Electricians who light warehouses, workshops and shops hang long straight runs of steel busbar trunking. Where a run meets a corner, a beam or a change of level, they need a flexible trunking section that carries it on. It carries two three-phase circuits with neutral, and earth, and has no outlets. One person fits it overhead with the power off. It hangs from the rails on either side and must satisfy IEC 61439-6.

One end must present the same face as a rail end; the other must receive and hold a rail end. That rail end is fixed:
- steel section 46 × 46 mm, 0.8 mm wall, bare zinc inside and on the underside near the end; the middle 17 mm of the back wall is flat inside
- 6.6 mm holes in top and bottom, 47 mm from the end; joined rails stand 9 mm apart
- eight 4 mm pins, tips 21 mm inside, at 10 mm pitch in two columns 26 mm apart, centred 1.5 mm in front of the rail's middle
- a slot of 11.6 × 41 mm, 39 mm deep, round each column, the two bridged at the top by a 4 mm keyway

A rail that is rolled over or reversed must not connect, and earth must connect first.

The maker is an electrical-equipment firm with its own metal and plastics shops. It buys from the usual foundries, machinists, rubber moulders, platers and catalogue suppliers.

| Target | Limit |
|---|---|
| Yearly volume | 10,000 |
| Current | 40 A in all six phases at once |
| Voltage | 230/400 V, 50 Hz; 4 kV impulse |
| Fault current, as the rail | 0.94 kA for 1 s, 9.6 kA peak |
| Protection | IP55 when joined; open ends finger-safe |
| Turn | 90° sideways, up or down |
| Length, pulled straight | 800 mm |
| Cross-section at the ends | 60 mm wide, 70 mm high |
| Mass | 2.2 kg |
| Push to close a joint | 150 N |
| Pull on the flexible part | 200 N |
| Earth resistance, end to end | 0.1 ohm |

**Design reasoning**

**Forty amps round a corner**

Six phases loaded together heat each other, so I size the conductors first. A 6 mm² XLPE wire carries about 40 A alone and 32 A in this bundle. A 10 mm² wire carries 54 A alone and, less a fifth, 43 A. I take 10 mm². The earth wire is settled by the fault: copper in XLPE stands about 143 A/mm² for a second, so 6 mm² bears 0.86 kA, which is too little, and 10 mm² bears 1.43 kA. That makes nine equal wires, a bundle 22 mm across.

I could run two four-core cables through glands. A gland for such a cable takes about 30 mm, and the largest pair of circles that fits in a 46 mm square is 27 mm each, so the ends would have to swell beyond the rail's section, and earth would still need a way of its own. One corrugated conduit fits: nominal size 29, 34.5 mm outside. I leave 276 mm of it free between the ends, so a right angle has a radius of 276 / 1.57 = 176 mm. The wires are twisted together, so none is always on the outside of the bend.

Each end is a 130 mm casing with the rail's own section. Both ends use the same parts, one turned over; only their pin carriers are mirror images, so that the keyway stays on top.

**Holding a rail within 60 × 70 mm**

The receiving end needs a sleeve that guides the rail, clamps it and carries fault current to earth. Bolts beside the rail would make it 51 + 2 × 14 = 79 mm wide with M6 flange heads. So the bolts go through the rails' own holes, between the two pin columns. The sleeve is two ribbed halves of 1.5 mm galvanised steel, 206 mm long and 51 mm wide, with a 2 mm gap between their edges so that they can close on the rail.

At 6 N m an M6 bolt pulls about 6 / (0.2 × 0.006) = 5 kN. A 0.8 mm casing can't take that hollow, so a steel tube, 10 × 1.5 mm, stands inside each one. It is 44.2 mm long in a 44.4 mm space and carries 5,000 / 40 = 125 N/mm². The next rail is clamped as hard, but the brief shows no tube in it: the buyer must confirm one, or the outer bolt needs another way to clamp. The sleeve is bare inside. Its upper half presses on the bare top of this section's casing, its lower half on the bare underside of the next rail, and the bolts, whose serrated heads bite through the paint, link the two halves: that is the fault path. The price is that the fitter must take the outer bolt right out before a rail can enter.

Between the rails sits a red polycarbonate block with two tongues toward each rail, bridged at the top by a key 3.7 mm thick. On a rail rolled over, the key butts on the walls beside the slots; on one swapped end for end, the slots lie 2 × 1.5 = 3 mm off the tongues. A lug in each wall of the lower half holds the block against the plugging push.

Each pole has a double-ended contact of 0.8 mm CuCr1Zr, whose two 6 mm jaws give 9.6 mm² of section. The jaws stand 3.6 mm apart and a 4 mm pin opens them, 0.2 mm each. On its own a jaw, 21 mm long from its web, would press with only about 2 N. A stainless clip round each pair brings this to about 15 N, and its force closes within the metal, not through plastic that creeps. The full pin diameter wipes 6 mm along the jaws.

Earth must lead. A sprung brass strip on the block touches the casing's inside with 26 mm of travel left; a pin can first touch a jaw with 12 mm left. The strip is 16 mm wide, to stay within the flat part of the wall.

**A dry room inside leaky steel**

The casings have a folded seam, bolt holes and tab slots. Sealing each of these is hopeless, so I let the steel leak and seal a plastic room inside it: block, pin carrier, carrier cover, adapter and conduit. A 5 mm sponge gasket at each rail face is squeezed to 3.1 mm against a fixed post. A 3 mm sponge behind each carrier is squeezed to 2 mm round the wires. A rubber ring seals the conduit in the adapter's neck. The bolts pass outside this room.

**Keeping the pull off the pins**

A snap ring would hold the conduit but let the wires drag on the pins. Two identical half clamps therefore close on both: a tooth enters the conduit's last groove, and a 20.6 mm bore squeezes the 22 mm bundle. Behind the clamp each wire to a pin has 3 mm of slack. The clamp's square plate bears on the adapter's floor and stops twisting.

From the adapter the pull goes into two casing tabs, 6 mm wide, pushed into blind pockets. At 100 N each, and even if all of it bears at the tip, 6 mm from the root, the stress is 100 × 6 / 4.8 = 125 N/mm². For a push the other way, ribs and pads on the adapter stop on the casing's end.

The earth wire joins two studs, each drawn by a screw onto a casing's bare inside. The studs float in the adapter's wall, so the tabs take the load and the studs don't.

**Making ten thousand a year**

The casings are punched and roll formed, with a lock seam that leaves the zinc whole. The sleeve halves are pressed, with sloped rib walls, and pierced after forming. Paint goes on the outside only, with the earth faces masked. Contacts, clips and the earth strip come off progressive dies. The 160,000 pins are cold headed, so they have no undercuts and only a shallow hollow; the earth studs are headed too. The spacers are sawn from tube.

The plastic parts that I don't buy are injection moulded, mostly with 0.5° of draft. Adapters, covers and clamps are PA6-GF30, carriers PBT-GF30, block and caps polycarbonate, all V0. Adapter and cover are the same material because they are welded together, and so are block and caps. The wire seals are die cut; the joint gaskets have webs too narrow for their thickness and are moulded, as are the conduit's sealing rings.

I buy the conduit, wire, ring lugs, bolts, nuts, screws, lock washers and O-rings.

**Order of assembly**

The adapters wait back on the conduit while the sealing rings go on. The pins are crimped and the bundle is drawn in. The clamps close in the open, where a driver has room. Each adapter then comes forward over its clamp, the earth stud is drawn into its hole and screws through the adapter's wall fix the clamp. The pins are pulled through the cover until they click and the cover is welded in; seal, carrier and spacer follow. The casing slides on, its tabs are staked and the earth screw is driven. The loaded block is lowered into the lower sleeve half, which is plugged onto one casing and closed with cover and bolts. The current marking is printed on the casing. Continuity, earth bond, pole order and voltage withstand are tested last.

**Check against the brief**

- Current: not shown. The wires' 43 A is for air at 30 °C; at the 35 °C daily mean of IEC 61439-1 it is 43 × 0.96 = 41 A, too thin a margin to call met. About 17 W is lost in all, an estimate; temperature rise is to be tested. I allow nothing for harmonic current in the neutrals, which some lighting loads produce. At a third-harmonic share of 15 to 33% the neutrals heat the bundle too and, by the factor in IEC 60364-5-52, leave 41 × 0.86 = 35 A, so the section is to be marked for 40 A only up to a share of 15%, and for 35 A up to 33%. That falls short of the brief and stays open: the buyer must state the share, and above 15% the wires must go to 16 mm² in a wider conduit, with crimp barrels, clamps and adapter necks to suit. The marking isn't in the model yet; it is to be printed on the painted underside of the sleeve end's casing, on the 31 mm that the sleeve leaves free, where it can be read from below.
- Voltage and 4 kV impulse: to be tested.
- Fault: the earth wire is met at 1.43 kA for 1 s. Joints, above all the bolts that link the sleeve halves, contacts and the 9.6 kA peak are to be tested.
- IP55: to be tested. It holds only with both ends plugged, so an open end must be capped before the run is live.
- Finger safety: met. The finger wedges 18.4 mm into a slot and the pins start at 21 mm; the other end has 4.6 mm holes.
- Wrong rail, earth first: met, by the key, the 3 mm offset and a 14 mm lead.
- Turn: 90° met, at 176 mm radius. The wires bend tightly where they gather at the clamp, which I'll watch in the first build.
- Length: met, about 719 mm straight and 701 mm as it hangs.
- Cross-section: met, 52 mm over the earth screw and 62 mm from bolt head to bolt tip.
- Mass: met, about 1.85 kg: sleeve 0.46, casings 0.32, wire 0.5, pins and contacts 0.13, the rest plastic and fasteners.
- Closing push: to be tested. I estimate 105 N with greased jaws but 160 N dry, so the grease put in at the works is essential.
- Pull of 200 N: to be tested on the whole chain; the tabs see 125 N/mm² if they share it equally. The screws that fix the clamps in the adapters engage 6.3 mm, 1.6 diameters where I'd like 2, because their holes must stay blind to keep them insulated from the wires.
- Earth resistance: the wire adds 0.018 × 0.39 / 10 = 0.7 milliohm; the joints are to be tested.
- Volume: the processes suit 10,000 a year; not costed.
- IEC 61439-6 as a whole, fitting by one person and hanging from the rails: not shown; the standard's remaining verifications, a trial fit overhead and a load test are due before release.

Sleeve, bolts, block and gaskets can be changed. Any other fault means a new section.

design.py (build123d, millimetres) builds the pieces and their assembly, and ends with product, the parts list, where each made piece names the folder of its shop programs. Its other words: bodies: what moves as one, the first standing still; joins: how the copies of a body hold; joints: a tree, each at 0 in the pose drawn; after: joints that move first; holds_by: the pair that keeps a setting, or hand, or load; flexible: thin and springy; stops: copies that meet at the end of a range; order: each copy with the way it comes from, and how far; show: about six seconds of the product at work; stands: false if it is held, hung or bolted down; mounted: what a wall, door or bench holds; set: formed after fitting; comes_out: pulls right out; flexes: a piece that bends as the hinge; part_of: the larger machine; yearly: how many are made in a year; spec: the ratings, loads, sizes and flows of such a product; tools: tool points with their payload; harnesses: wires and cables with their ends, holds and runs, cut to length; fills: oil, gas, sand, potting or vacuum in a vessel, not drawn. Part 1 of 2:

FILE: design.py
"""Flexible length for 40 A lighting busbar trunking: two circuits of three phases and neutral, earthed through its steel."""
from math import cos, hypot, radians, sin, tan

from build123d import *


# The two ends are alike but for their keyways. Their pieces share one frame: x runs from the casing's open end toward the conduit.
DRAFT, ROOT_R = 0.5, 0.4  # of all mouldings

# Casing: a short piece of the family's own 46 x 46 rail (IEC 61439-6 leaves the section to the maker)
RAIL, CASING_L, CASING_T, CASING_R = 46, 130, 0.8, 1.2
PILOT_X, PILOT_D = 8.5, 2
RAIL_HOLE_X, RAIL_HOLE_D = 47, 6.6
TAB_X, TAB, TAB_R, TAB_SLOT, TAB_LEAN = 89, 6, 2.5, 1, 13
CASING_HOLES = [(PILOT_X, PILOT_D), (RAIL_HOLE_X, RAIL_HOLE_D)]
EARTH_X, EARTH_Z, M4, M4_CLEAR = 103.5, -5.5, 4, 4.5
SEAM_Z, SEAM_STEP, SEAM_HOOK, SEAM_HEM, SEAM_JOGGLE = 16, 1.05, 4, 2.2, 6.5  # lock seam in the back wall

# Sleeve: the bolts (6 N m) clamp each rail between its halves and onto a steel spacer
SLEEVE_L, SLEEVE_W, SLEEVE_T, SLEEVE_R = 206, 51, 1.5, 2
CHANNEL_EDGE_Z, COVER_EDGE_Z = 11, 13
RIB_W, RIB_H, RIB_END, RIB_SLOPE, RIB_R, RIB_CORNER = 27, 5, 89, 35, 1.5, 7
BOLT_FLAT, BOLT_L, M6_CLEAR, CLINCH_D = 18, 55, 6.6, 8.7
WINDOW_W, WINDOW_H, WINDOW_Z = 4, 9, 2.5
SLEEVE_LEAD, SLEEVE_LEAD_ANGLE = 2, 13  # coined inside both mouths
SPACER_D, SPACER_BORE, SPACER_L, SPACER_PLAY = 10, 7, 44.2, 0.2

# Poles: two columns of four, off centre to clear the lock seam
POLES_Y, COLUMN_PITCH, POLE_PITCH = -1.5, 26, 10
COLUMNS = [(POLES_Y + side * COLUMN_PITCH / 2, 0) for side in (-1, 1)]
POLES = [(y, (1.5 - row) * POLE_PITCH) for y, _ in COLUMNS for row in range(4)]

# Jointing block, its caps and gaskets. It is one moulding, so that no seam passes between the contacts
BLOCK_W, BLOCK_H, BLOCK_FLANGE_X, BLOCK_PLAY, EAR_H = 44.4, 45.4, 1.4, 0.2, 9
TONGUE_L = 40.5
TONGUE_W, TONGUE_H, TONGUE_R, KEY_T, STOP_D = 11.3, 40.7, 2, 3.7, 6
CHAMBER_W, CHAMBER_H, ENTRY_D, FUNNEL_D = 7.9, 7, 4.6, 6.6
CAP_T, CAP_LEAD, CAP_PLUG_L, CAP_PLAY, RIDGE_W, RIDGE_H = 1.5, 1, 2.3, 0.1, 0.5, 0.4
GASKET_T, GASKET_FITTED, GASKET_H = 5, 3.1, 39.3  # squeezed 38%, and 30% with all play at the bolt and the lugs against it
CASING_X = BLOCK_FLANGE_X + GASKET_FITTED
BOLT_X = CASING_X + RAIL_HOLE_X

# Earth across the joint. A spring strip on the block meets the casings' bare inside 14 before the phases make. The bolts then clamp
# the sleeve's bare inside onto each casing's earth land: its whole +z face, left unpainted as far as the sleeve covers it
EARTH_LAND_L = SLEEVE_L / 2 - CASING_X
BOW_T, BOW_R, BOW_W, BOW_BITE = 0.5, 2, 16, 1  # at mid height: the lock seam passes above it at a sleeve end and below it at a plain end
BOW_FLAT, BOW_STEP, BOW_RISE, BOW_LIP = 5, 25, 13, 3
BOW_SEAT_W, BOW_SEAT_H, BOW_SEAT_R = 7, 26, 1.2
BOW_WINDOW = (WINDOW_W + BLOCK_PLAY, WINDOW_H - 2 * BLOCK_PLAY, ROOT_R)
PEG_D, PEG_HOLE_D, PEG_HEAD_D, PEG_HEAD_H, PEG_PITCH = 2.4, 2.5, 4, 0.6, 21
BOW_Y = POLES_Y + BLOCK_W / 2
PEGS = [Pos(0, BOW_Y, side * PEG_PITCH / 2) * Rot(X=-90) for side in (-1, 1)]

# Contacts and springs: 15 N a jaw
CONTACT_T, CONTACT_R, CONTACT_W, CONTACT_GAP, WEB_L = 0.8, 0.8, 7.7, 4.8, 24
JAW_W, JAW_GAP, JAW_L, JAW_DIP, JAW_LAND, JAW_FLARE, JAW_LIP = 6, 3.6, 28.5, 15, 4.6, 25, 1.6
SPRING_T, SPRING_R, SPRING_W, SPRING_LEG, SPRING_LEAN, SPRING_FLARE, SPRING_LIP = 0.3, 1.6, 4, 2, 8, 25, 0.8
SPRING_BITE, SPRING_BACK_Y = 0.2, 3.6

# Stubs, their carrier and its cover
STUB_TIP_X, STUB_TIP_D, STUB_NOSE, STUB_D, STUB_HOLE_D = 21, 3, 4, 4, 4.2  # the IEC 61032 test finger wedges in a slot 18.4 deep
STUB_COLLAR_D, STUB_COLLAR_T, BARREL_D, BARREL_L, BARREL_BORE, BARREL_DEPTH = 7.3, 1, 6.2, 12.5, 4.5, 10
CARRIER_W, CARRIER_H, CARRIER_L, CARRIER_R, CARRIER_FLOOR, CARRIER_WALL = 40.6, 43.8, 57, 3, 2.5, 1.4
SLOT_PLAY, SLOT_L, BOLT_WAY_W, POCKET_W, POCKET_H, POCKET_R = 0.15, 39, 11.2, 10, 8, 1
STUB_BOSS_D, STUB_BOSS_H = 7, 1
SEAL_T, SEAL_FITTED, SEAL_HOLE_W, SEAL_HOLE_H = 3, 2, 8.6, 6
PLATE_T, WIRE_HOLE_D, LATCH_W, LATCH_H, LATCH_BORE, LATCH_PLAY = 1.5, 7.8, 9.8, 4, 6.3, 0.2
STEP_L, SHEAR_BITE = 2, 0.2
BOSS_D, BOSS_L, BOSS_PILOT_D, BOSS_PILOT_L, BOSS_SEAL_D, SCREW_CLEAR = 6.4, 10.5, 2.5, 9, 6.1, 3.2
SCREWS = [(POLES_Y, z) for z in (-10, 10)]
SEAL_X = CARRIER_L + SEAL_FITTED / 2
PLATE_X = CARRIER_L + SEAL_FITTED
COLLAR_X = SLOT_L + CARRIER_FLOOR
LATCH_X = COLLAR_X + STUB_COLLAR_T + LATCH_PLAY

# Adapter. The casing has open holes; the sealed room lies within it: block, carrier, cover, adapter and conduit
BODY, BODY_L, BODY_R, WAIST_W, STOP_RIB_T = 44.2, 11.5, 2.2, 42, 3.2
FLANGE_T, FLANGE_EDGE_R = 4, 0.8
NECK_D, NECK_L, NECK_FILLET, NECK_BORE, NECK_LIP_R = 39, 22, 2, 34.8, 0.5
NECK_LEAD_D, NECK_LEAD_L = 37.2, 3.5  # leads the sealing ring into the bore
LOCK_X, LOCK_HEAD_D, LOCK_PAD_W = 135.5, 9, 12
PAD_D, PAD_FOOT_D, PAD_H, PAD_Z, TAB_POCKET = 14, 18, 0.8, 22.1, 1.25
ROOM, NOTCH_Y, NOTCH_Z = 38.6, 18.8, 8.8  # the notch clears the lock seam
FLANGE_X = CASING_L + BODY_L
FLOOR_X = FLANGE_X + FLANGE_T / 2
MOUTH_X = FLANGE_X + FLANGE_T + NECK_L
RIM_X = PLATE_X + PLATE_T
SLOPE = tan(radians(DRAFT))

# Conduit retainer: two close round the conduit's last rib and the bundle of wires (22 across), and squeeze both
GRIP_D, GRIP_L, GRIP_LEAD, RIB_SEAT_D, TOOTH_T, TOOTH_D = 20.6, 9.4, 1, 34.1, 0.95, 31.3
RETAINER_WALL, RETAINER_PLAY, LOCK_PILOT_D, LOCK_PILOT_L = 2, 0.1, 3.4, 7
CLAMP_X, CLAMP_Y, CLAMP_EAR_T, CLAMP_BOSS_H = 134.8, 15.2, 3, 7.4

# Earth stud: it floats in the adapter's wall, so that the casing's tabs take every pull and push
STUD_D, STUD_FLATS, STUD_LEAD, STUD_HOLE_D, STUD_HOLE_FLATS = 9, 7, 0.5, 9.8, 7.4
STUD_COLLAR_D, STUD_COLLAR_T, LUG_SEAT_D, LUG_SEAT_L, LUG_T, STUD_L, M5, M5_BLANK, M5_L = 15, 2, 11, 8, 1.1, 15, 5, 4.48, 6.2
M4_CORE, TAP_DEPTH, DRILL_DEPTH, WASHER_T, O_RING_D, CORD, CORD_FITTED = 3.3, 5.5, 6.6, 0.9, 10, 2, 1.5
STUD_Y = CASING_T - RAIL / 2
STUD_SEAT_L = round(-STUD_Y - ROOM / 2 - (FLOOR_X - EARTH_X) * SLOPE, 2)

# Conduit: nominal size 29 to IEC 61386-23, hanging in three arcs
CONDUIT_D, ROOT_D, CONDUIT_BORE, CORRUGATION, CREST, VALLEY = 34.5, 30.5, 29, 2.8, 1.2, 0.8
END_R, SAG_R, SAG_ANGLE = 80, 140, 36
RING_D, RING_BORE, RING_W, RING_BAND, RING_GROOVE = 35.7, 30.1, 0.9, 0.5, 2  # the sealing ring lies two grooves behind the retainer
SAG = (END_R + SAG_R) * (1 - cos(radians(SAG_ANGLE)))
SPAN = 2 * (END_R + SAG_R) * sin(radians(SAG_ANGLE))
FAN_X, GRIP_X, EARTH_TAIL = 134, 139, 23  # where the wires fan out and are gripped, and the earth wire's free end
TRUNK_SLACK, TAIL_SLACK = 2, 3  # spare wire in the conduit and behind each stub
TOOTH_X = FLOOR_X - TOOTH_T / 2

AXIS_Z = SAG + CONDUIT_D / 2
MIDDLE_X = CASING_X + MOUTH_X + SPAN / 2
JOINT = Pos(0, 0, AXIS_Z)
ENDS = [JOINT * Pos(CASING_X), JOINT * Pos(2 * MIDDLE_X - CASING_X) * Rot(Y=180)]
ABOVE_BELOW = [Rot(X=0), Rot(X=180)]  # each adapter has a second retainer and screw underneath
UP, DOWN = (Align.CENTER, Align.CENTER, Align.MIN), (Align.CENTER, Align.CENTER, Align.MAX)


def setback(turn, radius, thickness):
    """How much a bend shortens the middle line of a strip on each side of its corner."""
    return (radius + thickness / 2) * tan(radians(turn / 2))


def middle_line(start, heading, course, thickness=0):
    """A course lists, in turn: a straight run, a turn to the left, and that turn's inside radius."""
    with BuildLine(mode=Mode.PRIVATE) as line:
        for run, turn, radius in course:
            if run:
                start = PolarLine(start, run, heading) @ 1
            if turn:
                start = JernArc(start, Vector(1, 0).rotate(Axis.Z, heading), radius + thickness / 2, turn) @ 1
            heading += turn
    return line.wire()


def strip(start, heading, thickness, course):
    """The section of a bent strip."""
    with BuildSketch(mode=Mode.PRIVATE) as section:
        trace(middle_line(start, heading, course, thickness), thickness)
    return section.sketch


def edges_at(builder, x):
    """The edges that the last feature left in the plane at x."""
    return builder.edges(Select.LAST).filter_by_position(Axis.X, x - 0.01, x + 0.01)


def casing_course():
    """From the hook of the outer edge, round the four walls, through the joggle to the hook of the inner edge."""
    half, hem = RAIL / 2 - CASING_T - CASING_R, SEAM_STEP - CASING_T / 2
    step, knee = 3 * SEAM_STEP, setback(45, CASING_R, CASING_T)
    return [(SEAM_HOOK, 180, hem), (half - SEAM_Z + SEAM_HEM, 90, CASING_R), *[(2 * half, 90, CASING_R)] * 3,
            (half + SEAM_Z - SEAM_JOGGLE - knee, 45, CASING_R), (step / sin(radians(45)) - 2 * knee, -45, CASING_R),
            (SEAM_HEM + SEAM_JOGGLE - step - knee, -180, hem), (SEAM_HOOK, 0, 0)]


def jaw_course():
    """From the contact's middle to one lip: the jaw dips to a land that grips the stub and seats the spring."""
    dip = (CONTACT_GAP - JAW_GAP) / 2 / sin(radians(JAW_DIP)) - 2 * setback(JAW_DIP, CONTACT_R, CONTACT_T)
    return [(JAW_L, -JAW_DIP, CONTACT_R), (dip, JAW_DIP, CONTACT_R), (JAW_LAND, JAW_FLARE, CONTACT_R), (JAW_LIP, 0, 0)]


def spring_course():
    """From the middle of the spring's back to one lip; the leg ends a little inside the jaw, which is its preload."""
    lean, middle = radians(SPRING_LEAN), SPRING_R + SPRING_T / 2
    fall = SPRING_LEG * sin(lean) + 2 * middle * (1 - cos(lean))
    back = JAW_GAP / 2 + CONTACT_T - SPRING_BITE + fall - SPRING_R
    return [(back, 90 + SPRING_LEAN, SPRING_R), (SPRING_LEG, -SPRING_FLARE, SPRING_R), (SPRING_LIP, 0, 0)]


def bow_course():
    """From the earth contact's middle to one lip: down to a foot on the carrier, up to a crown a little inside the casing's wall, down to a second foot."""
    foot = POLES_Y + CARRIER_W / 2
    knee, heel, crown = (setback(turn, BOW_R, BOW_T) for turn in (BOW_STEP, BOW_STEP + BOW_RISE, 2 * BOW_RISE))
    step = (BOW_Y - foot) / sin(radians(BOW_STEP)) - knee - heel
    flank = (RAIL / 2 - CASING_T + BOW_BITE - BOW_T - foot) / sin(radians(BOW_RISE)) - heel - crown
    return [(BOW_FLAT, -BOW_STEP, BOW_R), (step, BOW_STEP + BOW_RISE, BOW_R), (flank, -2 * BOW_RISE, BOW_R),
            (flank + heel, BOW_STEP + BOW_RISE, BOW_R), (BOW_LIP, 0, 0)]


def tab_outline(margin=0):
    """From the tab's root on y = 0."""
    with BuildSketch(mode=Mode.PRIVATE) as outline:
        Rectangle(TAB + 2 * margin, TAB + margin, align=(Align.CENTER, Align.MIN))
        fillet(outline.vertices().group_by(Axis.Y)[-1], TAB_R + margin)
    return outline.sketch


def make_casing(staked=True):
    """Its two tabs are pushed into the adapter's pockets after fitting."""
    root = Plane((TAB_X, -TAB / 2, RAIL / 2))
    with BuildPart() as tabs:
        with BuildSketch(root.rotated((-TAB_LEAN if staked else 0, 0, 0))):
            add(tab_outline())
        extrude(amount=-CASING_T)
        mirror(about=Plane.XY)
    with BuildPart() as casing:
        with BuildSketch(Plane.YZ):
            add(strip((RAIL / 2 - CASING_T / 2 - 2 * SEAM_STEP, SEAM_Z + SEAM_HOOK - SEAM_HEM), -90, CASING_T, casing_course()))
        extrude(amount=CASING_L)
        for x, d in CASING_HOLES:
            with Locations((x, 0)):
                Hole(d / 2)
        with Locations(Plane.XZ.offset(RAIL / 2) * Pos(EARTH_X, EARTH_Z)):
            Hole(M4_CLEAR / 2, CASING_T)
        with BuildSketch(root):
            add(tab_outline(TAB_SLOT))
        extrude(amount=-RAIL, mode=Mode.SUBTRACT)
        add(tabs.part)
    return casing.part


def sleeve_form(skin):
    """The ribbed upper half of the sleeve as a solid: its inside at skin 0, its outside at one thickness."""
    top, slope = RAIL / 2 + skin, radians(RIB_SLOPE)
    arch = (RIB_END**2 + RIB_H**2) / (2 * RIB_H)
    foot = RAIL / 2 + SLEEVE_T - RIB_H
    spread = RIB_H * tan(slope) + (skin - SLEEVE_T) / cos(slope)
    length = 2 * BOLT_X - BOLT_FLAT
    with BuildPart(mode=Mode.PRIVATE) as form:
        with BuildSketch(Plane.XY.offset(foot)):
            RectangleRounded(length, RIB_W, RIB_CORNER)
            outer = SLEEVE_L / 2 - RIB_CORNER - BOLT_X - BOLT_FLAT / 2
            with GridLocations(2 * BOLT_X + BOLT_FLAT + outer, 0, 2, 1):
                RectangleRounded(outer, RIB_W, RIB_CORNER)
            offset(amount=spread)
        extrude(amount=2 * RIB_H + 0.5, taper=RIB_SLOPE)
        with Locations((0, 0, RAIL / 2 + RIB_H - arch)):
            Cylinder(arch + skin, SLEEVE_W, rotation=(90, 0, 0), mode=Mode.INTERSECT)
        crowns = form.faces().filter_by(GeomType.CYLINDER)
        fillet(crowns.edges(), RIB_R + skin)
        with BuildSketch(Plane.YZ) as section:
            Rectangle(SLEEVE_W - 2 * (SLEEVE_T - skin), 2 * top)
            fillet(section.vertices().group_by(Axis.Y)[-1], SLEEVE_R + skin)
        extrude(amount=SLEEVE_L / 2, both=True)
        roof = form.faces().filter_by(Plane.XY).sort_by(Axis.Z)[-1]
        fillet(roof.inner_wires().edges(), RIB_R + SLEEVE_T - skin)
        if not skin:
            lead = extrude(Pos(SLEEVE_L / 2 - SLEEVE_LEAD) * section.sketch, SLEEVE_LEAD, taper=-SLEEVE_LEAD_ANGLE)
            mirror(lead, about=Plane.YZ)
    return form.part


def sleeve_half(edge_z, hole_d):
    with BuildPart(mode=Mode.PRIVATE) as half:
        add(sleeve_form(SLEEVE_T))
        add(sleeve_form(0), mode=Mode.SUBTRACT)
        split(bisect_by=Plane.XY.offset(edge_z))
        with GridLocations(2 * BOLT_X, 0, 2, 1):
            Hole(hole_d / 2)
        Hole(PILOT_D / 2)
    return half.part


def make_sleeve_cover():
    return sleeve_half(COVER_EDGE_Z, M6_CLEAR)


def make_sleeve_channel():
    """Drawn with its ribs up, as it is pressed."""
    with BuildPart() as channel:
        add(sleeve_half(-CHANNEL_EDGE_Z, CLINCH_D))
        with BuildSketch(Plane.XZ):
            with Locations((0, -WINDOW_Z)):
                RectangleRounded(WINDOW_W, WINDOW_H, SLEEVE_T / 2)
        extrude(amount=-SLEEVE_W, mode=Mode.SUBTRACT)
        with BuildSketch(Plane.XZ), Locations((0, -WINDOW_Z - WINDOW_H / 2)):  # an open notch for the block's back lug
            RectangleRounded(WINDOW_W, 2 * WINDOW_H, SLEEVE_T / 2)
        extrude(amount=SLEEVE_W, mode=Mode.SUBTRACT)
    return channel.part


def plug_section(margin=0):
    """Two tongues and the key that bridges them at the top: it butts on a rail that is rolled over or turned end over end."""
    with BuildSketch(mode=Mode.PRIVATE) as section:
        with Locations((POLES_Y, 0)):
            Rectangle(COLUMN_PITCH + TONGUE_W + 2 * margin, TONGUE_H + 2 * margin)
        with Locations((POLES_Y, TONGUE_H / 2 - KEY_T - margin)):
            Rectangle(COLUMN_PITCH - TONGUE_W - 2 * margin, RAIL, align=(Align.CENTER, Align.MAX), mode=Mode.SUBTRACT)
        fillet(section.vertices(), TONGUE_R)
    return section.sketch


def make_block(staked=True):
    """A lug in each wall of the channel takes the plugging force. The ear passes over the channel's edge for fitting; then the cover shuts it in."""
    with BuildPart() as block:
        with BuildSketch(Plane.YZ):
            with Locations((POLES_Y, 0)):
                RectangleRounded(BLOCK_W, BLOCK_H, TONGUE_R)
            with Locations((0, BLOCK_H / 2)):
                RectangleRounded(SLEEVE_W / 2 - SLEEVE_T - BLOCK_PLAY, EAR_H, TONGUE_R, align=(Align.MIN, Align.MAX))
        extrude(amount=BLOCK_FLANGE_X)
        with BuildSketch(Plane.YZ):
            with Locations((0, WINDOW_Z)):
                RectangleRounded(SLEEVE_W, WINDOW_H - 4 * BLOCK_PLAY, ROOT_R)
            with Locations((POLES_Y, 0)):
                Rectangle(BLOCK_W, BLOCK_H, mode=Mode.SUBTRACT)
        extrude(amount=(WINDOW_W - BLOCK_PLAY) / 2)
        with BuildSketch(Plane.YZ.offset(BLOCK_FLANGE_X)), Locations((POLES_Y, 0)):  # stop for the gasket's squeeze
            Circle(STOP_D / 2)
        extrude(amount=GASKET_FITTED, taper=DRAFT)
        with BuildSketch(Plane.YZ.offset(BLOCK_FLANGE_X)):
            add(plug_section())
        extrude(amount=TONGUE_L - BLOCK_FLANGE_X, taper=DRAFT)
        fillet(edges_at(block, BLOCK_FLANGE_X), ROOT_R)
        with BuildSketch(Plane.YZ), Locations(POLES):
            RectangleRounded(CHAMBER_W, CHAMBER_H, ROOT_R)
        extrude(amount=TONGUE_L, taper=-DRAFT, mode=Mode.SUBTRACT)
        with Locations(Plane.YZ * Pos(POLES_Y, 0)):
            Hole(PILOT_D / 2)
        mirror(about=Plane.YZ)
        with Locations(PEGS):  # heat staked over the earth contact
            Cylinder(PEG_D / 2, BOW_T, align=UP)
            with Locations((0, 0, BOW_T)):
                head = PEG_HEAD_D if staked else PEG_D
                Cylinder(head / 2, PEG_HEAD_H * (PEG_HEAD_D / head) ** 2, align=UP)
    return block.part


def make_block_cap():
    """It keeps the contacts in. A plug enters each chamber, which makes 7 of creepage along the seam even where that isn't fused."""
    growth = 2 * (TONGUE_L * SLOPE - CAP_PLAY)
    with BuildPart() as cap:
        with BuildSketch(Plane.YZ.offset(TONGUE_L)):
            add(plug_section((BLOCK_FLANGE_X - TONGUE_L) * SLOPE))
        extrude(amount=CAP_T)
        chamfer(cap.edges().group_by(Axis.X)[-1], CAP_LEAD)
        with BuildSketch(Plane.YZ.offset(TONGUE_L)), Locations(POLES):
            RectangleRounded(CHAMBER_W + growth, CHAMBER_H + growth, 2 * ROOT_R)
        extrude(amount=-CAP_PLUG_L, taper=DRAFT)
        with Locations(Plane.YZ.offset(TONGUE_L + CAP_T)), Locations(POLES):
            CounterSinkHole(ENTRY_D / 2, FUNNEL_D / 2, CAP_T + CAP_PLUG_L, 90)
        with BuildSketch(), Locations([(TONGUE_L, y) for y, _ in COLUMNS]), GridLocations(0, (TONGUE_W + CHAMBER_W) / 2, 1, 2):
            Polygon((0, -RIDGE_W / 2), (0, RIDGE_W / 2), (-RIDGE_H, 0), align=None)  # energy directors, which melt into the tongues' side walls
        extrude(amount=TONGUE_H / 2 - 2 * TONGUE_R, both=True)
    return cap.part


def make_joint_gasket():
    """Drawn free; its window is stretched over the tongues."""
    with BuildPart() as gasket:
        with BuildSketch(Plane.YZ):
            with Locations((POLES_Y, 0)):
                RectangleRounded(BLOCK_W, BLOCK_H, TONGUE_R)
                Circle(STOP_D / 2, mode=Mode.SUBTRACT)
            add(plug_section() & Rectangle(RAIL, GASKET_H, mode=Mode.PRIVATE), mode=Mode.SUBTRACT)
        extrude(amount=GASKET_T)
    return gasket.part


def make_earth_contact():
    """Its seat goes over the block's back lug and is staked above and below that."""
    with BuildPart() as contact:
        with BuildSketch():
            add(strip((0, BOW_Y + BOW_T / 2), 0, BOW_T, bow_course()))
        extrude(amount=BOW_W / 2, both=True)
        mirror(about=Plane.YZ)
        with BuildSketch(Plane.XZ.offset(-BOW_Y)) as seat:
            Rectangle(2 * BOW_FLAT, BOW_W)
            Rectangle(BOW_SEAT_W, BOW_SEAT_H)
            fillet(seat.vertices().sort_by_distance((0, 0, 0))[:4], BOW_SEAT_R)
        extrude(amount=-BOW_T)
        with BuildSketch(Plane.XZ.offset(-BOW_Y)), Locations((0, WINDOW_Z)):
            RectangleRounded(*BOW_WINDOW)
        extrude(amount=-BOW_T, mode=Mode.SUBTRACT)
        with Locations(PEGS):
            Hole(PEG_HOLE_D / 2)
    return contact.part


def make_contact():
    with BuildPart() as contact:
        with BuildSketch(Plane.XZ.offset(CONTACT_W / 2)):
            add(strip((0, (CONTACT_GAP + CONTACT_T) / 2), 0, CONTACT_T, jaw_course()))
        extrude(amount=-JAW_W)
        with BuildSketch(Plane.YZ):
            web = [(CONTACT_GAP / 2 - CONTACT_R, 90, CONTACT_R), (CONTACT_T, 0, 0)]
            add(strip(((CONTACT_W - CONTACT_T) / 2, 0), 90, CONTACT_T, web))
        extrude(amount=WEB_L / 2)
        mirror(about=Plane.YZ)
        mirror(about=Plane.XY)
    return contact.part


def make_contact_spring():
    with BuildPart() as spring:
        with BuildSketch(Plane.YZ):
            add(strip((SPRING_BACK_Y, 0), 90, SPRING_T, spring_course()))
        extrude(amount=SPRING_W / 2, both=True)
        mirror(about=Plane.XY)
    return spring.part


def stub_profile():
    """Radius and height, from the tip: nose, shank, the collar with its cone, and the crimp barrel."""
    collar = COLLAR_X - STUB_TIP_X
    top = collar + BARREL_L
    return [(0, 0), (STUB_TIP_D / 2, 0), (STUB_D / 2, STUB_NOSE), (STUB_D / 2, collar - (STUB_COLLAR_D - STUB_D) / 2),
            (STUB_COLLAR_D / 2, collar), (STUB_COLLAR_D / 2, collar + STUB_COLLAR_T), (BARREL_D / 2, collar + STUB_COLLAR_T),
            (BARREL_D / 2, top), (BARREL_BORE / 2, top), (BARREL_BORE / 2, top - BARREL_DEPTH), (0, top - BARREL_DEPTH)]


def make_stub():
    with BuildPart() as stub:
        with BuildSketch(Plane.XZ):
            Polygon(stub_profile(), align=None)
        revolve()
    return stub.part


def spacer_room():
    """The upper half of the carrier's cross window; the heads of the carrier screws stand behind the spacer."""
    front = RAIL_HOLE_X - SPACER_D / 2 - SPACER_PLAY
    with BuildPart(mode=Mode.PRIVATE) as room:
        with BuildSketch(), Locations((front, 0)):
            RectangleRounded(CARRIER_L - CARRIER_WALL - front, SPACER_D + 2 * SPACER_PLAY, ROOT_R, align=(Align.MIN, Align.CENTER))
        extrude(amount=RAIL / 2, taper=-DRAFT)
    return room.part


def make_carrier():
    """Of the sleeve end. Each stub's cone seats in a funnel."""
    way = TONGUE_H / 2 + SLOT_PLAY - CARRIER_WALL / 2
    with BuildPart() as carrier:
        with BuildSketch(Plane.YZ), Locations((POLES_Y, 0)):
            RectangleRounded(CARRIER_W, CARRIER_H, CARRIER_R)
        extrude(amount=CARRIER_L, taper=DRAFT)
        with BuildSketch(Plane.YZ):
            add(plug_section(SLOT_PLAY))
        extrude(amount=SLOT_L, taper=DRAFT, mode=Mode.SUBTRACT)
        fillet(edges_at(carrier, SLOT_L), ROOT_R)
        with BuildSketch(Plane.YZ):  # ways for the screwdriver; the web between meets the block's stop
            for side, height in ((1, way - KEY_T - 2 * SLOT_PLAY - CARRIER_WALL), (-1, way)):
                with Locations((POLES_Y, side * (CARRIER_WALL + height) / 2)):
                    RectangleRounded(BOLT_WAY_W, height, POCKET_R)
        extrude(amount=RAIL_HOLE_X, taper=DRAFT, mode=Mode.SUBTRACT)
        add([side * spacer_room() for side in ABOVE_BELOW], mode=Mode.SUBTRACT)
        with BuildSketch(Plane.YZ.offset(CARRIER_L)), Locations(POLES):
            RectangleRounded(POCKET_W, POCKET_H, POCKET_R)
        extrude(amount=COLLAR_X - CARRIER_L, taper=DRAFT, mode=Mode.SUBTRACT)
        with BuildSketch(Plane.YZ.offset(SLOT_L)), Locations(POLES):  # bosses lengthen the seats and the creepage
            Circle(STUB_BOSS_D / 2)
        extrude(amount=-STUB_BOSS_H, taper=2)
        with Locations(Plane.YZ.offset(COLLAR_X)):
            with Locations(POLES):
                CounterSinkHole(STUB_HOLE_D / 2, STUB_COLLAR_D / 2, CARRIER_FLOOR + STUB_BOSS_H, 90)
            with Locations(SCREWS):
                Hole(SCREW_CLEAR / 2)
    return carrier.part


def make_plain_carrier():
    """The plain end is turned over, so its keyway lies on the other side."""
    return make_carrier().mirror(Plane.XY)


def make_wire_seal():
    """Drawn free; the cover squeezes it onto the carrier, round each wire and its latches."""
    with BuildPart() as seal:
        with BuildSketch(Plane.YZ.offset(SEAL_X - SEAL_T / 2)):
            with Locations((POLES_Y, 0)):
                RectangleRounded(CARRIER_W, CARRIER_H, CARRIER_R)
            with Locations(POLES):
                RectangleRounded(SEAL_HOLE_W, SEAL_HOLE_H, TONGUE_R, mode=Mode.SUBTRACT)
            with Locations(SCREWS):
                Circle(BOSS_SEAL_D / 2, mode=Mode.SUBTRACT)
        extrude(amount=SEAL_T)
    return seal.part


def spigot_section(size, radius):
    """The adapter's notched square, with all its faces moved in until it is that size."""
    half, inset = size / 2, (BODY - size) / 2
    side, knee = NOTCH_Y - inset, NOTCH_Z - inset * tan(radians(45 / 2))
    with BuildSketch(mode=Mode.PRIVATE) as section:
        Polygon((-half, -half), (half, -half), (half, knee), (side, knee + half - side), (side, half), (-half, half), align=None)
        fillet(section.vertices(), radius)
    return section.sketch


def wire_ways():
    """They narrow through the cover toward the latches' tips."""
    with BuildPart(mode=Mode.PRIVATE) as ways, Locations(Plane.YZ.offset(LATCH_X)), Locations(POLES):
        Cone(LATCH_BORE / 2, WIRE_HOLE_D / 2, RIM_X + STEP_L - LATCH_X, align=UP)
    return ways.part


def make_carrier_cover():
    """Shuts the adapter's mouth with a shear joint. Each stub is drawn through it until two latches click behind the collar and hold it straight."""
    mouth = ROOM + 2 * (FLOOR_X - RIM_X) * SLOPE
    with BuildPart() as cover:
        with BuildSketch(Plane.YZ.offset(RIM_X)):
            add(spigot_section(BODY - 2 * (FLANGE_X - RIM_X) * SLOPE, PLATE_T))
        extrude(amount=-PLATE_T)
        for bite, length in ((SHEAR_BITE, STEP_L / 2), (-SHEAR_BITE, STEP_L)):  # the tight band melts in the weld, into the play of its pilot
            with BuildSketch(Plane.YZ.offset(RIM_X)):
                add(spigot_section(mouth + 2 * bite, PLATE_T + bite))
            extrude(amount=length)
        with BuildSketch(Plane.YZ.offset(PLATE_X)), Locations(SCREWS):  # stops for the seal's squeeze
            Circle(BOSS_D / 2)
        extrude(amount=-SEAL_FITTED)
        with BuildSketch(Plane.YZ.offset(RIM_X)), Locations(SCREWS):
            Circle(BOSS_D / 2)
        extrude(amount=CARRIER_L + BOSS_L - RIM_X, taper=2 * DRAFT)
        fillet(edges_at(cover, RIM_X + STEP_L), ROOT_R)
        with BuildSketch(Plane.YZ.offset(CARRIER_L)), Locations(SCREWS):  # the screws' holes are blind
            Circle(BOSS_PILOT_D / 2)
        extrude(amount=BOSS_PILOT_L, taper=DRAFT, mode=Mode.SUBTRACT)
        with BuildSketch(Plane.YZ.offset(PLATE_X)), Locations(POLES):  # the carrier's pockets lock the latches shut
            RectangleRounded(LATCH_W, LATCH_H, ROOT_R)
        extrude(amount=LATCH_X - PLATE_X, taper=DRAFT)
        add(wire_ways(), mode=Mode.SUBTRACT)
    return cover.part


def make_adapter():
    with BuildPart() as pockets:
        with BuildSketch(Plane((TAB_X, -TAB / 2, PAD_Z))):
            add(tab_outline())
        extrude(amount=-TAB_POCKET)
        mirror(about=Plane.XY)
    with BuildPart() as adapter:
        with BuildSketch(Plane.YZ.offset(FLANGE_X)):
            RectangleRounded(RAIL, RAIL, CASING_R + CASING_T)
        extrude(amount=FLANGE_T)
        fillet(adapter.edges().group_by(Axis.X)[-1], FLANGE_EDGE_R)
        with BuildSketch(Plane.YZ.offset(FLANGE_X + FLANGE_T)):
            Circle(NECK_D / 2)
        extrude(amount=NECK_L, taper=DRAFT)
        fillet(adapter.faces().filter_by(Plane.YZ).sort_by(Axis.X)[1].inner_wires().edges(), NECK_FILLET)
        with BuildSketch(Plane.YZ.offset(FLANGE_X)):
            RectangleRounded(BODY, BODY, BODY_R)
        extrude(amount=-BODY_L, taper=DRAFT)
        with BuildSketch(Plane.YZ.offset(CASING_L)):
            add(spigot_section(BODY - 2 * BODY_L * SLOPE, BODY_R))
        extrude(amount=RIM_X - CASING_L, taper=DRAFT)
        with BuildSketch(Plane.YZ.offset(FLANGE_X)):  # the sides are recessed outside the casing
            Rectangle(RAIL, RAIL)
            RectangleRounded(WAIST_W, RAIL - 1, BODY_R + 1, mode=Mode.SUBTRACT)
        extrude(amount=-BODY_L, mode=Mode.SUBTRACT)
        with BuildSketch(Plane.YZ.offset(FLANGE_X)):  # the ribs and the screws' pads stop on the casing's end
            Rectangle(RAIL, STOP_RIB_T)
        extrude(amount=-BODY_L, taper=DRAFT)
        with BuildSketch(Plane.YZ.offset(FLANGE_X)):
            Rectangle(LOCK_PAD_W, RAIL)
        extrude(amount=-BODY_L, taper=DRAFT)
        with BuildSketch(Plane.YZ.offset(FLOOR_X)):
            add(spigot_section(ROOM, 2 * ROOT_R))
        extrude(amount=RIM_X - FLOOR_X, taper=-DRAFT, mode=Mode.SUBTRACT)
        with BuildSketch(Plane.YZ.offset(FLOOR_X + NECK_LEAD_L)):
            Circle(NECK_BORE / 2)
        extrude(amount=MOUTH_X - FLOOR_X, taper=-DRAFT, mode=Mode.SUBTRACT)
        fillet(adapter.edges().group_by(Axis.X)[-1], NECK_LIP_R)
        with Locations(Plane.YZ.offset(FLOOR_X)):
            Cone(NECK_LEAD_D / 2, NECK_BORE / 2, NECK_LEAD_L, align=UP, mode=Mode.SUBTRACT)
        with Locations([side * Pos(TAB_X, 0, PAD_Z) for side in ABOVE_BELOW]):  # pads deepen the blind pockets, which the casing's tabs fill without play
            Cone(PAD_FOOT_D / 2, PAD_D / 2, PAD_H, align=DOWN)
        add(pockets.part, mode=Mode.SUBTRACT)
        with Locations(Plane.XZ.offset(-STUD_Y) * Pos(EARTH_X, EARTH_Z)):  # a pad backs the earth stud's O-ring on the casing
            Cone(PAD_FOOT_D / 2, PAD_D / 2, PAD_H, align=DOWN)
        with BuildSketch(Plane.XZ.offset(-STUD_Y)), Locations((EARTH_X, EARTH_Z)):
            Circle(STUD_HOLE_D / 2)
            Rectangle(PAD_D, STUD_HOLE_FLATS, mode=Mode.INTERSECT)
        extrude(amount=-LUG_SEAT_L, mode=Mode.SUBTRACT)
        with Locations([side * Pos(LOCK_X, 0, RAIL / 2) for side in ABOVE_BELOW]):
            CounterSinkHole(M4_CLEAR / 2, LOCK_HEAD_D / 2, (RAIL - ROOM) / 2, 90)
    return adapter.part


def retainer_bore():
    """Place and radius along the axis: the grip on the wires, the seat of the conduit's last rib, and the tooth in its groove."""
    start, end, grip = LOCK_X - GRIP_L / 2, TOOTH_X - CORRUGATION, GRIP_D / 2
    return [(start, grip + GRIP_LEAD), (start + GRIP_LEAD, grip), (end - ROOT_R - GRIP_LEAD, grip), (end - ROOT_R, grip + GRIP_LEAD), (end, RIB_SEAT_D / 2),
            (TOOTH_X - (CORRUGATION - CREST) / 2, RIB_SEAT_D / 2), (FLOOR_X - TOOTH_T, TOOTH_D / 2), (FLOOR_X, TOOTH_D / 2), (FLOOR_X, 0), (start, 0)]


def make_retainer():
    """Half of the clamp. Its square plate bears on the adapter's floor and keeps conduit and wires from turning."""
    half, start = ROOM / 2 - RETAINER_PLAY, LOCK_X - GRIP_L / 2
    wall = TOOTH_X - CORRUGATION - RETAINER_WALL
    with BuildPart() as retainer:
        with BuildSketch(), Locations((FLOOR_X - RETAINER_WALL / 2, 0)):
            Rectangle(RETAINER_WALL, 2 * half)
        extrude(amount=half, taper=DRAFT)
        with BuildSketch(Plane.YZ.offset(FLOOR_X)):
            add(spigot_section(2 * half, 2 * ROOT_R))
        extrude(amount=-RETAINER_WALL, mode=Mode.INTERSECT)
        with BuildSketch():
            hub, rim = GRIP_D / 2 + RETAINER_WALL, RIB_SEAT_D / 2 + RETAINER_WALL
            Polygon((start, 0), (FLOOR_X - TOOTH_T, 0), (FLOOR_X - TOOTH_T, rim), (wall, rim), (wall - ROOT_R, hub), (start + ROOT_R, hub), align=None)
        revolve(axis=Axis.X, revolution_arc=180)
        for y, width, height in ((0, ROOM - 1, CLAMP_EAR_T), ((ROOM - 1 - GRIP_L) / 2, GRIP_L, CLAMP_BOSS_H), (0, GRIP_L, half)):  # ears, boss and post
            with BuildSketch(), Locations((LOCK_X, y)):
                RectangleRounded(GRIP_L, width, RETAINER_WALL)
            extrude(amount=height, taper=DRAFT)
        with BuildSketch():
            Polygon(retainer_bore(), align=None)
        revolve(axis=Axis.X, mode=Mode.SUBTRACT)
        for y, size in ((-CLAMP_Y, SCREW_CLEAR), (CLAMP_Y, BOSS_PILOT_D)):
            with Locations((CLAMP_X, y)):
                Hole(size / 2)
        with Locations((LOCK_X, 0, half)):  # blind, so that the outside screw is insulated from the wires
            Hole(LOCK_PILOT_D / 2, LOCK_PILOT_L)
    return retainer.part


def stud_profile():
    """Radius and height, from the face on the casing: neck, the O-ring's land and collar, the seat of the ring lug, and the thread for its nut."""
    collar = STUD_SEAT_L + CORD_FITTED
    return [(0, 0), (STUD_D / 2 - STUD_LEAD, 0), (STUD_D / 2, STUD_LEAD), (STUD_D / 2, STUD_SEAT_L), (O_RING_D / 2, STUD_SEAT_L + STUD_LEAD), (O_RING_D / 2, collar),
            (STUD_COLLAR_D / 2, collar), (STUD_COLLAR_D / 2, collar + STUD_COLLAR_T), (LUG_SEAT_D / 2, LUG_SEAT_L), (M5_BLANK / 2, LUG_SEAT_L),
            (M5_BLANK / 2, STUD_L), (0, STUD_L)]


def make_earth_stud():
    with BuildPart() as stud:
        with BuildSketch(Plane.XZ):
            Polygon(stud_profile(), align=None)
        revolve()
        with Locations((0, 0, STUD_L)):
            Cylinder(M5 / 2, M5_L, align=DOWN)
        with BuildSketch():  # flats hold it against the earth screw's torque
            Circle(O_RING_D / 2)
            Rectangle(STUD_COLLAR_D, STUD_FLATS, mode=Mode.SUBTRACT)
        extrude(amount=STUD_SEAT_L + STUD_LEAD, mode=Mode.SUBTRACT)
        Hole(M4_CORE / 2, DRILL_DEPTH)
        Hole(M4 / 2, TAP_DEPTH)
    return stud.part


def make_spacer():
    with BuildPart() as spacer:
        Cylinder(SPACER_D / 2, SPACER_L)
        Hole(SPACER_BORE / 2)
    return spacer.part


def conduit_path():
    """The conduit's middle line, in the first end's frame; one rib lies behind the retainers' teeth."""
    straight = MOUTH_X - TOOTH_X + CORRUGATION
    course = [(straight, -SAG_ANGLE, END_R), (0, 2 * SAG_ANGLE, SAG_R), (0, -SAG_ANGLE, END_R), (straight, 0, 0)]
    return Plane.XZ * middle_line((MOUTH_X - straight, 0), 0, course)


def make_conduit():
    path = conduit_path()
    count = round(path.length / CORRUGATION)
    rib = [(VALLEY / 2, ROOT_D), ((CORRUGATION - CREST) / 2, CONDUIT_D), ((CORRUGATION + CREST) / 2, CONDUIT_D), (CORRUGATION - VALLEY / 2, ROOT_D)]

    def section(pitches, d):
        return Face(Wire.make_circle(d / 2, Plane(path @ (pitches / count), x_dir=(0, 1, 0), z_dir=path % (pitches / count))))

    with BuildPart() as conduit:
        ribs = [section(k + along / CORRUGATION, d) for k in range(count) for along, d in rib]
        loft([section(0, ROOT_D), *ribs, section(count, ROOT_D)], ruled=True, clean=False)
        bore = [section(k, CONDUIT_BORE) for k in range(count + 1)]  # smooth inside
        loft(bore, ruled=True, clean=False, mode=Mode.SUBTRACT)
    return conduit.part


def make_conduit_seal():
    """Drawn free; the neck squeezes it by a fifth, and it fills 85% of its groove."""
    with BuildPart() as seal:
        with BuildSketch(Plane.XZ):
            Polygon((RING_BORE / 2, 0), (RING_D / 2, 0), (RING_D / 2, RING_BAND / 2), (CONDUIT_D / 2, RING_W / 2), (RING_BORE / 2, VALLEY / 2), align=None)
            mirror(about=Plane.XZ)
        revolve()
    return seal.part


def make_o_ring():
    with BuildPart() as ring:
        Torus((O_RING_D + CORD) / 2, CORD / 2)
    return ring.part


def make_lock_washer():
    """DIN 127 B M4, pressed flat."""
    with BuildPart() as washer:
        Cylinder(7.6 / 2, WASHER_T, align=UP)
        Hole(4.6 / 2)
        Box(M4, 0.3, M4, rotation=(30, 0, 0), align=(Align.MIN, Align.CENTER, Align.CENTER), mode=Mode.SUBTRACT)
    return washer.part


def make_joint_bolt():
    """DIN 6921 M6."""
    flats, head, flange, rim = 10, 6.6, 14.2, 1.1
    with BuildPart() as bolt:
        with BuildSketch():
            RegularPolygon(flats / 2, 6, major_radius=False)
        extrude(amount=head)
        Cone(flats / 2 + head * tan(radians(60)), flats / 2 - 0.25, head, align=UP, mode=Mode.INTERSECT)
        with BuildSketch(Plane.XZ):
            Polygon((0, -BOLT_L), (2.3, -BOLT_L), (3, 1 - BOLT_L), (3, 0), (flange / 2, 0), (flange / 2, rim), (0, 4), align=None)
        revolve()
    return bolt.part


def make_clinch_nut():
    with BuildPart() as nut:
        Cylinder(11 / 2, 4, align=UP)
        Cylinder(CLINCH_D / 2, 0.9, align=DOWN)
        Hole(6 / 2)
    return nut.part


def make_earth_nut():
    """DIN 6923 M5."""
    with BuildPart() as nut:
        with BuildSketch():
            RegularPolygon(8 / 2, 6, major_radius=False)
        extrude(amount=5)
        Cylinder(11.8 / 2, 1, align=UP)
        Hole(M5 / 2)
    return nut.part


def screw(d, length, head, key=0):
    """A standard screw: the head's outline runs from the shank to its top; key is the size of a hexagon socket."""
    top = head[-1][1]
    with BuildPart() as body:
        with BuildSketch(Plane.XZ):
            Polygon((0, -length), (0.4 * d, -length), (d / 2, 0.5 - length), *head, (0, top), align=None)
        revolve()
        if key:
            with BuildSketch(Plane.XY.offset(top)):
                RegularPolygon(key / 2, 6, major_radius=False)
            extrude(amount=-1.5, mode=Mode.SUBTRACT)
    return body.part


def make_retainer_screw():
    # It comes with an O-ring in its cone, which shuts its hole
    return screw(4, 10, [(2, -2.4), (4.4, 0)], key=2.5)


def make_earth_screw():
    return screw(M4, 6, [(2, 0), (3.8, 0), (3.8, 0.35), (3, 1.4), (1.6, 2.2)], key=2.5)


def make_carrier_screw():
    return screw(2.9, 9.5, [(1.45, 0), (2.75, 0), (2.75, 1.4), (1.8, 2.4)])

if __name__ == "__main__":
    casing, adapter, retainer, conduit_seal = make_casing(), make_adapter(), make_retainer(), make_conduit_seal()
    carrier_cover, wire_seal, stub, spacer = make_carrier_cover(), make_wire_seal(), make_stub(), make_spacer()
    earth_stud, o_ring, lock_washer, earth_nut = make_earth_stud(), make_o_ring(), make_lock_washer(), make_earth_nut()
    block_cap, gasket, contact, spring = make_block_cap(), make_joint_gasket(), make_contact(), make_contact_spring()
    bolt, clinch_nut = make_joint_bolt(), make_clinch_nut()
    retainer_screw, earth_screw, carrier_screw = make_retainer_screw(), make_earth_screw(), make_carrier_screw()
    locks = [end * side for end in ENDS for side in ABOVE_BELOW]
    earths = [end * Pos(EARTH_X, STUD_Y, EARTH_Z) * Rot(X=-90) for end in ENDS]
    faces = [JOINT, JOINT * Pos(0, 2 * POLES_Y) * Rot(Z=180)]
    waist = (middle_line((0, 0), 0, jaw_course()[:2], CONTACT_T) @ 1).X + JAW_LAND / 2
    assembly = Compound(children=[
        *[end * casing for end in ENDS],  # Casing
        *[end * adapter for end in ENDS],  # Adapter
        ENDS[0] * make_conduit(),  # Conduit-1
        *[end * Pos(TOOTH_X + RING_GROOVE * CORRUGATION) * Rot(Y=90) * conduit_seal for end in ENDS],  # Conduit seal
        *[lock * retainer for lock in locks],  # Conduit retainer
        *[lock * Pos(CLAMP_X, -CLAMP_Y, CLAMP_EAR_T) * carrier_screw for lock in locks],  # Clamp screw
        *[lock * Pos(LOCK_X, 0, RAIL / 2 - 0.1) * retainer_screw for lock in locks],  # Retainer screw
        ENDS[0] * make_carrier(),  # Stub carrier-1
        ENDS[1] * make_plain_carrier(),  # Plain stub carrier-1
        *[end * Pos(STUB_TIP_X, y, z) * Rot(Y=90) * stub for end in ENDS for y, z in POLES],  # Conductor stub
        *[end * wire_seal for end in ENDS],  # Wire seal
        *[end * carrier_cover for end in ENDS],  # Carrier cover
        *[end * Pos(CARRIER_L - CARRIER_WALL + abs(z) * SLOPE, y, z) * Rot(Y=-90) * carrier_screw for end in ENDS for y, z in SCREWS],  # Carrier screw
        *[end * Pos(RAIL_HOLE_X) * spacer for end in ENDS],  # Bolt spacer
        *[earth * earth_stud for earth in earths],  # Earth stud
        *[earth * Pos(Z=STUD_SEAT_L + CORD_FITTED / 2) * o_ring for earth in earths],  # O-ring
        *[earth * Pos(Z=LUG_SEAT_L + LUG_T) * earth_nut for earth in earths],  # Earth nut
        *[earth * Pos(Z=-CASING_T - WASHER_T) * lock_washer for earth in earths],  # Lock washer
        *[earth * Pos(Z=-CASING_T - WASHER_T) * Rot(X=180) * earth_screw for earth in earths],  # Earth screw
        JOINT * make_block(),  # Jointing block-1
        JOINT * make_earth_contact(),  # Earth contact-1
        *[face * block_cap for face in faces],  # Block cap
        *[face * Pos(BLOCK_FLANGE_X - (GASKET_T - GASKET_FITTED) / 2) * gasket for face in faces],  # Joint gasket
        *[JOINT * Pos(0, y, z) * contact for y, z in POLES],  # Contact
        *[JOINT * Pos(x, y, z) * spring for y, z in POLES for x in (waist, -waist)],  # Contact spring
        JOINT * Rot(X=180) * make_sleeve_channel(),  # Sleeve channel-1
        JOINT * make_sleeve_cover(),  # Sleeve cover-1
        *[JOINT * Pos(x, 0, -RAIL / 2 - SLEEVE_T) * Rot(X=180) * clinch_nut for x in (BOLT_X, -BOLT_X)],  # Clinch nut
        *[JOINT * Pos(x, 0, RAIL / 2 + SLEEVE_T) * bolt for x in (BOLT_X, -BOLT_X)],  # Joint bolt
    ])


def place(end, x, y=0, z=0):
    """A point of one end's frame in the product's."""
    return list((ENDS[end] * Pos(x, y, z)).position)


def way(end, x, y=0, z=0):
    return list(Vector(place(end, x, y, z)) - ENDS[end].position)


def copies(piece, count, end=0):
    return [f"{piece}-{end * count + k + 1}" for k in range(count)]


CARRIERS = ["Stub carrier-1", "Plain stub carrier-1"]


def end_copies(end):
    counts = {"Casing": 1, "Adapter": 1, "Conduit seal": 1, "Conduit retainer": 2, "Clamp screw": 2, "Retainer screw": 2,
              "Conductor stub": 8, "Wire seal": 1, "Carrier cover": 1, "Carrier screw": 2, "Bolt spacer": 1,
              "Earth stud": 1, "O-ring": 1, "Earth nut": 1, "Lock washer": 1, "Earth screw": 1}
    return [name for piece, count in counts.items() for name in copies(piece, count, end)] + [CARRIERS[end]]


def end_joins(end):
    n = end + 1
    return [[f"Conduit seal-{n}", "Conduit-1", "snap"],  # it has no barb: it is stretched over the ribs into a groove
            [f"Casing-{n}", f"Adapter-{n}", "stake"], [f"Carrier cover-{n}", f"Adapter-{n}", "weld"],  # ultrasonic
            *[[name, "Conduit-1", "clamp"] for name in copies("Conduit retainer", 2, end)],
            *[[f"Carrier cover-{n}", name, "snap"] for name in copies("Conductor stub", 8, end)]]


def adapter_steps(end):
    """The adapter waits further along the conduit while ring, clamp and earth lug are fitted in the open. As it is drawn forward,
    the earth wire's short end brings the stud to its hole, and a long screw draws it in from outside."""
    n, front, sides = end + 1, way(end, -1), [way(end, 0, 0, 1), way(end, 0, 0, -1)]
    waiting = {"aside": {f"Adapter-{n}": way(end, FLOOR_X - RIM_X + 1)}}
    return [
        *[{"put": [name], "from": side, "travel": 25, **waiting} for piece in ("Conduit retainer", "Clamp screw") for name, side in zip(copies(piece, 2, end), sides)],
        {"group": f"earth {n}", "steps": [{"put": [f"Earth stud-{n}"]}, {"put": [f"O-ring-{n}"], "from": [0, -1, 0], "travel": 6},
                                          {"put": [f"Earth nut-{n}"], "from": [0, 1, 0], "travel": 8}]},
        {"put": [f"@earth {n}"], "from": [0, -1, 0], "travel": 20, **waiting},
        *[{"put": [name], "from": side, "travel": 12} for name, side in zip(copies("Retainer screw", 2, end), sides)]]


def casing_steps(end):
    n, front = end + 1, way(end, -1)
    return [*[{"put": [name], "from": front, "travel": CARRIER_L} for name in (f"Carrier cover-{n}", f"Wire seal-{n}", CARRIERS[end])],
            {"put": copies("Carrier screw", 2, end), "from": front, "travel": 70},
            {"put": [f"Bolt spacer-{n}"], "from": [0, 0, 1], "travel": RAIL},
            {"put": [f"Casing-{n}"], "from": front, "travel": CASING_L + 5},
            *[{"put": [f"{piece}-{n}"], "from": [0, -1, 0], "travel": 10} for piece in ("Lock washer", "Earth screw")]]


def harness():
    """Stubs and ring lugs are crimped on at the bench and drawn through the conduit with the wires.
    Position to position: the second end is turned over, so its rows count from the bottom."""
    ends, holds, runs = {}, {}, []
    for end, side in enumerate("ab"):
        holds[f"{side}_grip"] = {"by": f"Conduit retainer-{2 * end + 2}", "at": place(end, GRIP_X), "along": way(end, 1), "after": f"Conduit retainer-{2 * end + 2}"}
        for name, x in (("fan", FAN_X), ("neck", MOUTH_X)):  # the bundle is taped from the clamp to the neck's mouth
            holds[f"{side}_{name}"] = {"at": place(end, x), "along": way(end, 1), "body": ("sleeve end", "plain end")[end]}
        runs += [[f"{side}_fan", GRIP_X - FAN_X, f"{side}_grip"], {"cover": "tape", "via": [f"{side}_grip", MOUTH_X - GRIP_X, f"{side}_neck"]}]
        for k, (name, (y, z)) in enumerate(zip(copies("Conductor stub", 8, end), POLES)):
            ends[f"{side}{k}"] = {"on": name, "drawn": name, "by": "crimp", "at": place(end, COLLAR_X + BARREL_L, y, z), "out": way(end, 1)}
            runs.append([f"{side}{k}", round(hypot(FAN_X - COLLAR_X - BARREL_L, y, z) + TAIL_SLACK), f"{side}_fan"])
        ends[f"{side}_pe"] = {"on": f"Earth stud-{end + 1}", "by": "ring M5", "at": place(end, EARTH_X, STUD_Y + LUG_SEAT_L, EARTH_Z), "out": way(end, 1, 0.45, 0.2), "row": [0, 1, 0]}
        runs.append([f"{side}_pe", EARTH_TAIL, f"{side}_fan"])
    path = conduit_path()
    trunk = round(path.length + 2 * ((path @ 0).X - MOUTH_X)) + TRUNK_SLACK
    # Twisted, all wires have the same length to go round a bend
    runs.append({"cover": "twisted", "via": ["a_neck", trunk, *[place(0, *path @ (k / 10)) for k in range(2, 9)], "b_neck"]})
    # Six wires at 40 A in one conduit need 10 mm2 XLPE: 54 A alone, 43 A so grouped. The neutrals carry 40 A only in place of a phase
    nets = [f"{pole}{circuit}" for circuit in "AB" for pole in ("N", "L1", "L2", "L3")]
    wires = [[net, f"a{k}.1", f"b{POLES.index((y, -z))}.1", f"10 mm2 XLPE flex {colour}", 0 if net[0] == "N" else 40]
             for k, (net, (y, z), colour) in enumerate(zip(nets, POLES, 2 * ["blue", "brown", "black", "grey"]))]
    return {"name": "Link", "after": "Conductor stub-16", "ends": ends, "holds": holds, "runs": runs,
            "wires": [*wires, ["PE", "a_pe.1", "b_pe.1", "10 mm2 XLPE flex green-yellow"]]}


COVER_LIFT, UNPLUGGED = 2, 110
BOLT_SLACK, BOLT_OUT = 360 * COVER_LIFT, 360 * BOLT_L
STEEL, WHITE, RED = "galvanised steel DX51D", "#f2f2f0 paint", "#b3231c plastic"
product = {
    "name": "Flexible length for 40 A busbar trunking",
    "yearly": 10000,
    "part_of": "lighting busbar trunking run",
    "pieces": {
        "Casing": {"folder": "casing", "material": STEEL, "finish": WHITE, "inside": "zinc steel", "set": True},
        "Sleeve channel": {"folder": "sleeve_channel", "material": STEEL, "finish": WHITE},
        "Sleeve cover": {"folder": "sleeve_cover", "material": STEEL, "finish": WHITE},
        "Adapter": {"folder": "adapter", "material": "PA6-GF30 V0", "finish": "#f2f2f0 plastic"},
        "Conduit retainer": {"folder": "retainer", "material": "PA6-GF30 V0", "finish": "grey plastic"},
        "Conduit seal": {"folder": "conduit_seal", "material": "rubber EPDM", "finish": "black rubber"},
        "Stub carrier": {"folder": "carrier", "material": "PBT-GF30 V0", "finish": RED},
        "Plain stub carrier": {"folder": "plain_carrier", "material": "PBT-GF30 V0", "finish": RED},
        "Carrier cover": {"folder": "carrier_cover", "material": "PA6-GF30 V0", "finish": "#f2f2f0 plastic"},
        "Jointing block": {"folder": "block", "material": "PC V0", "finish": RED, "set": True},
        "Block cap": {"folder": "block_cap", "material": "PC V0", "finish": RED},
        "Wire seal": {"folder": "wire_seal", "material": "foam", "finish": "black rubber"},  # closed-cell EPDM sponge
        "Joint gasket": {"folder": "joint_gasket", "material": "foam", "finish": "#7a1814 rubber"},  # closed-cell EPDM sponge
        "Conductor stub": {"folder": "stub", "material": "copper ETP", "finish": "tin"},
        "Contact": {"folder": "contact", "material": "copper CuCr1Zr", "finish": "tin", "flexible": True},
        "Contact spring": {"folder": "contact_spring", "material": "stainless spring steel 301", "finish": "stainless steel", "flexible": True},
        "Earth contact": {"folder": "earth_contact", "material": "brass C260", "finish": "tin", "flexible": True},
        "Earth stud": {"folder": "earth_stud", "material": "cold-heading steel C10C", "finish": "zinc steel"},
        "Bolt spacer": {"folder": "spacer", "material": "structural steel S355", "finish": "zinc steel"},
        "Conduit": {"bought": "corrugated conduit NW29, halogen-free PA6 V0", "material": "PA6 V0", "finish": "#565658 plastic", "grams": 40, "flexible": True},
        "Joint bolt": {"bought": f"serrated hex flange bolt M6 x {BOLT_L}, class 8.8, zinc plated, DIN 6921", "material": "steel, class 8.8",
                       "finish": "zinc steel", "grams": 17, "threads": [{"male": True, "d": 6, "pitch": 1, "from": [0, 0, 18 - BOLT_L], "to": [0, 0, -BOLT_L]}]},
        "Clinch nut": {"bought": "CLINCH M6"},
        "Retainer screw": {"bought": "countersunk sealing screw for plastics 4 x 10 with captive EPDM O-ring, zinc plated", "material": "zinc steel",
                           "finish": "zinc steel", "grams": 1, "threads": [{"male": True, "d": 4, "pitch": -1.4, "from": [0, 0, -2.4], "to": [0, 0, -10]}]},
        "Earth screw": {"bought": "ISO7380 M4x6", "finish": "zinc steel"},
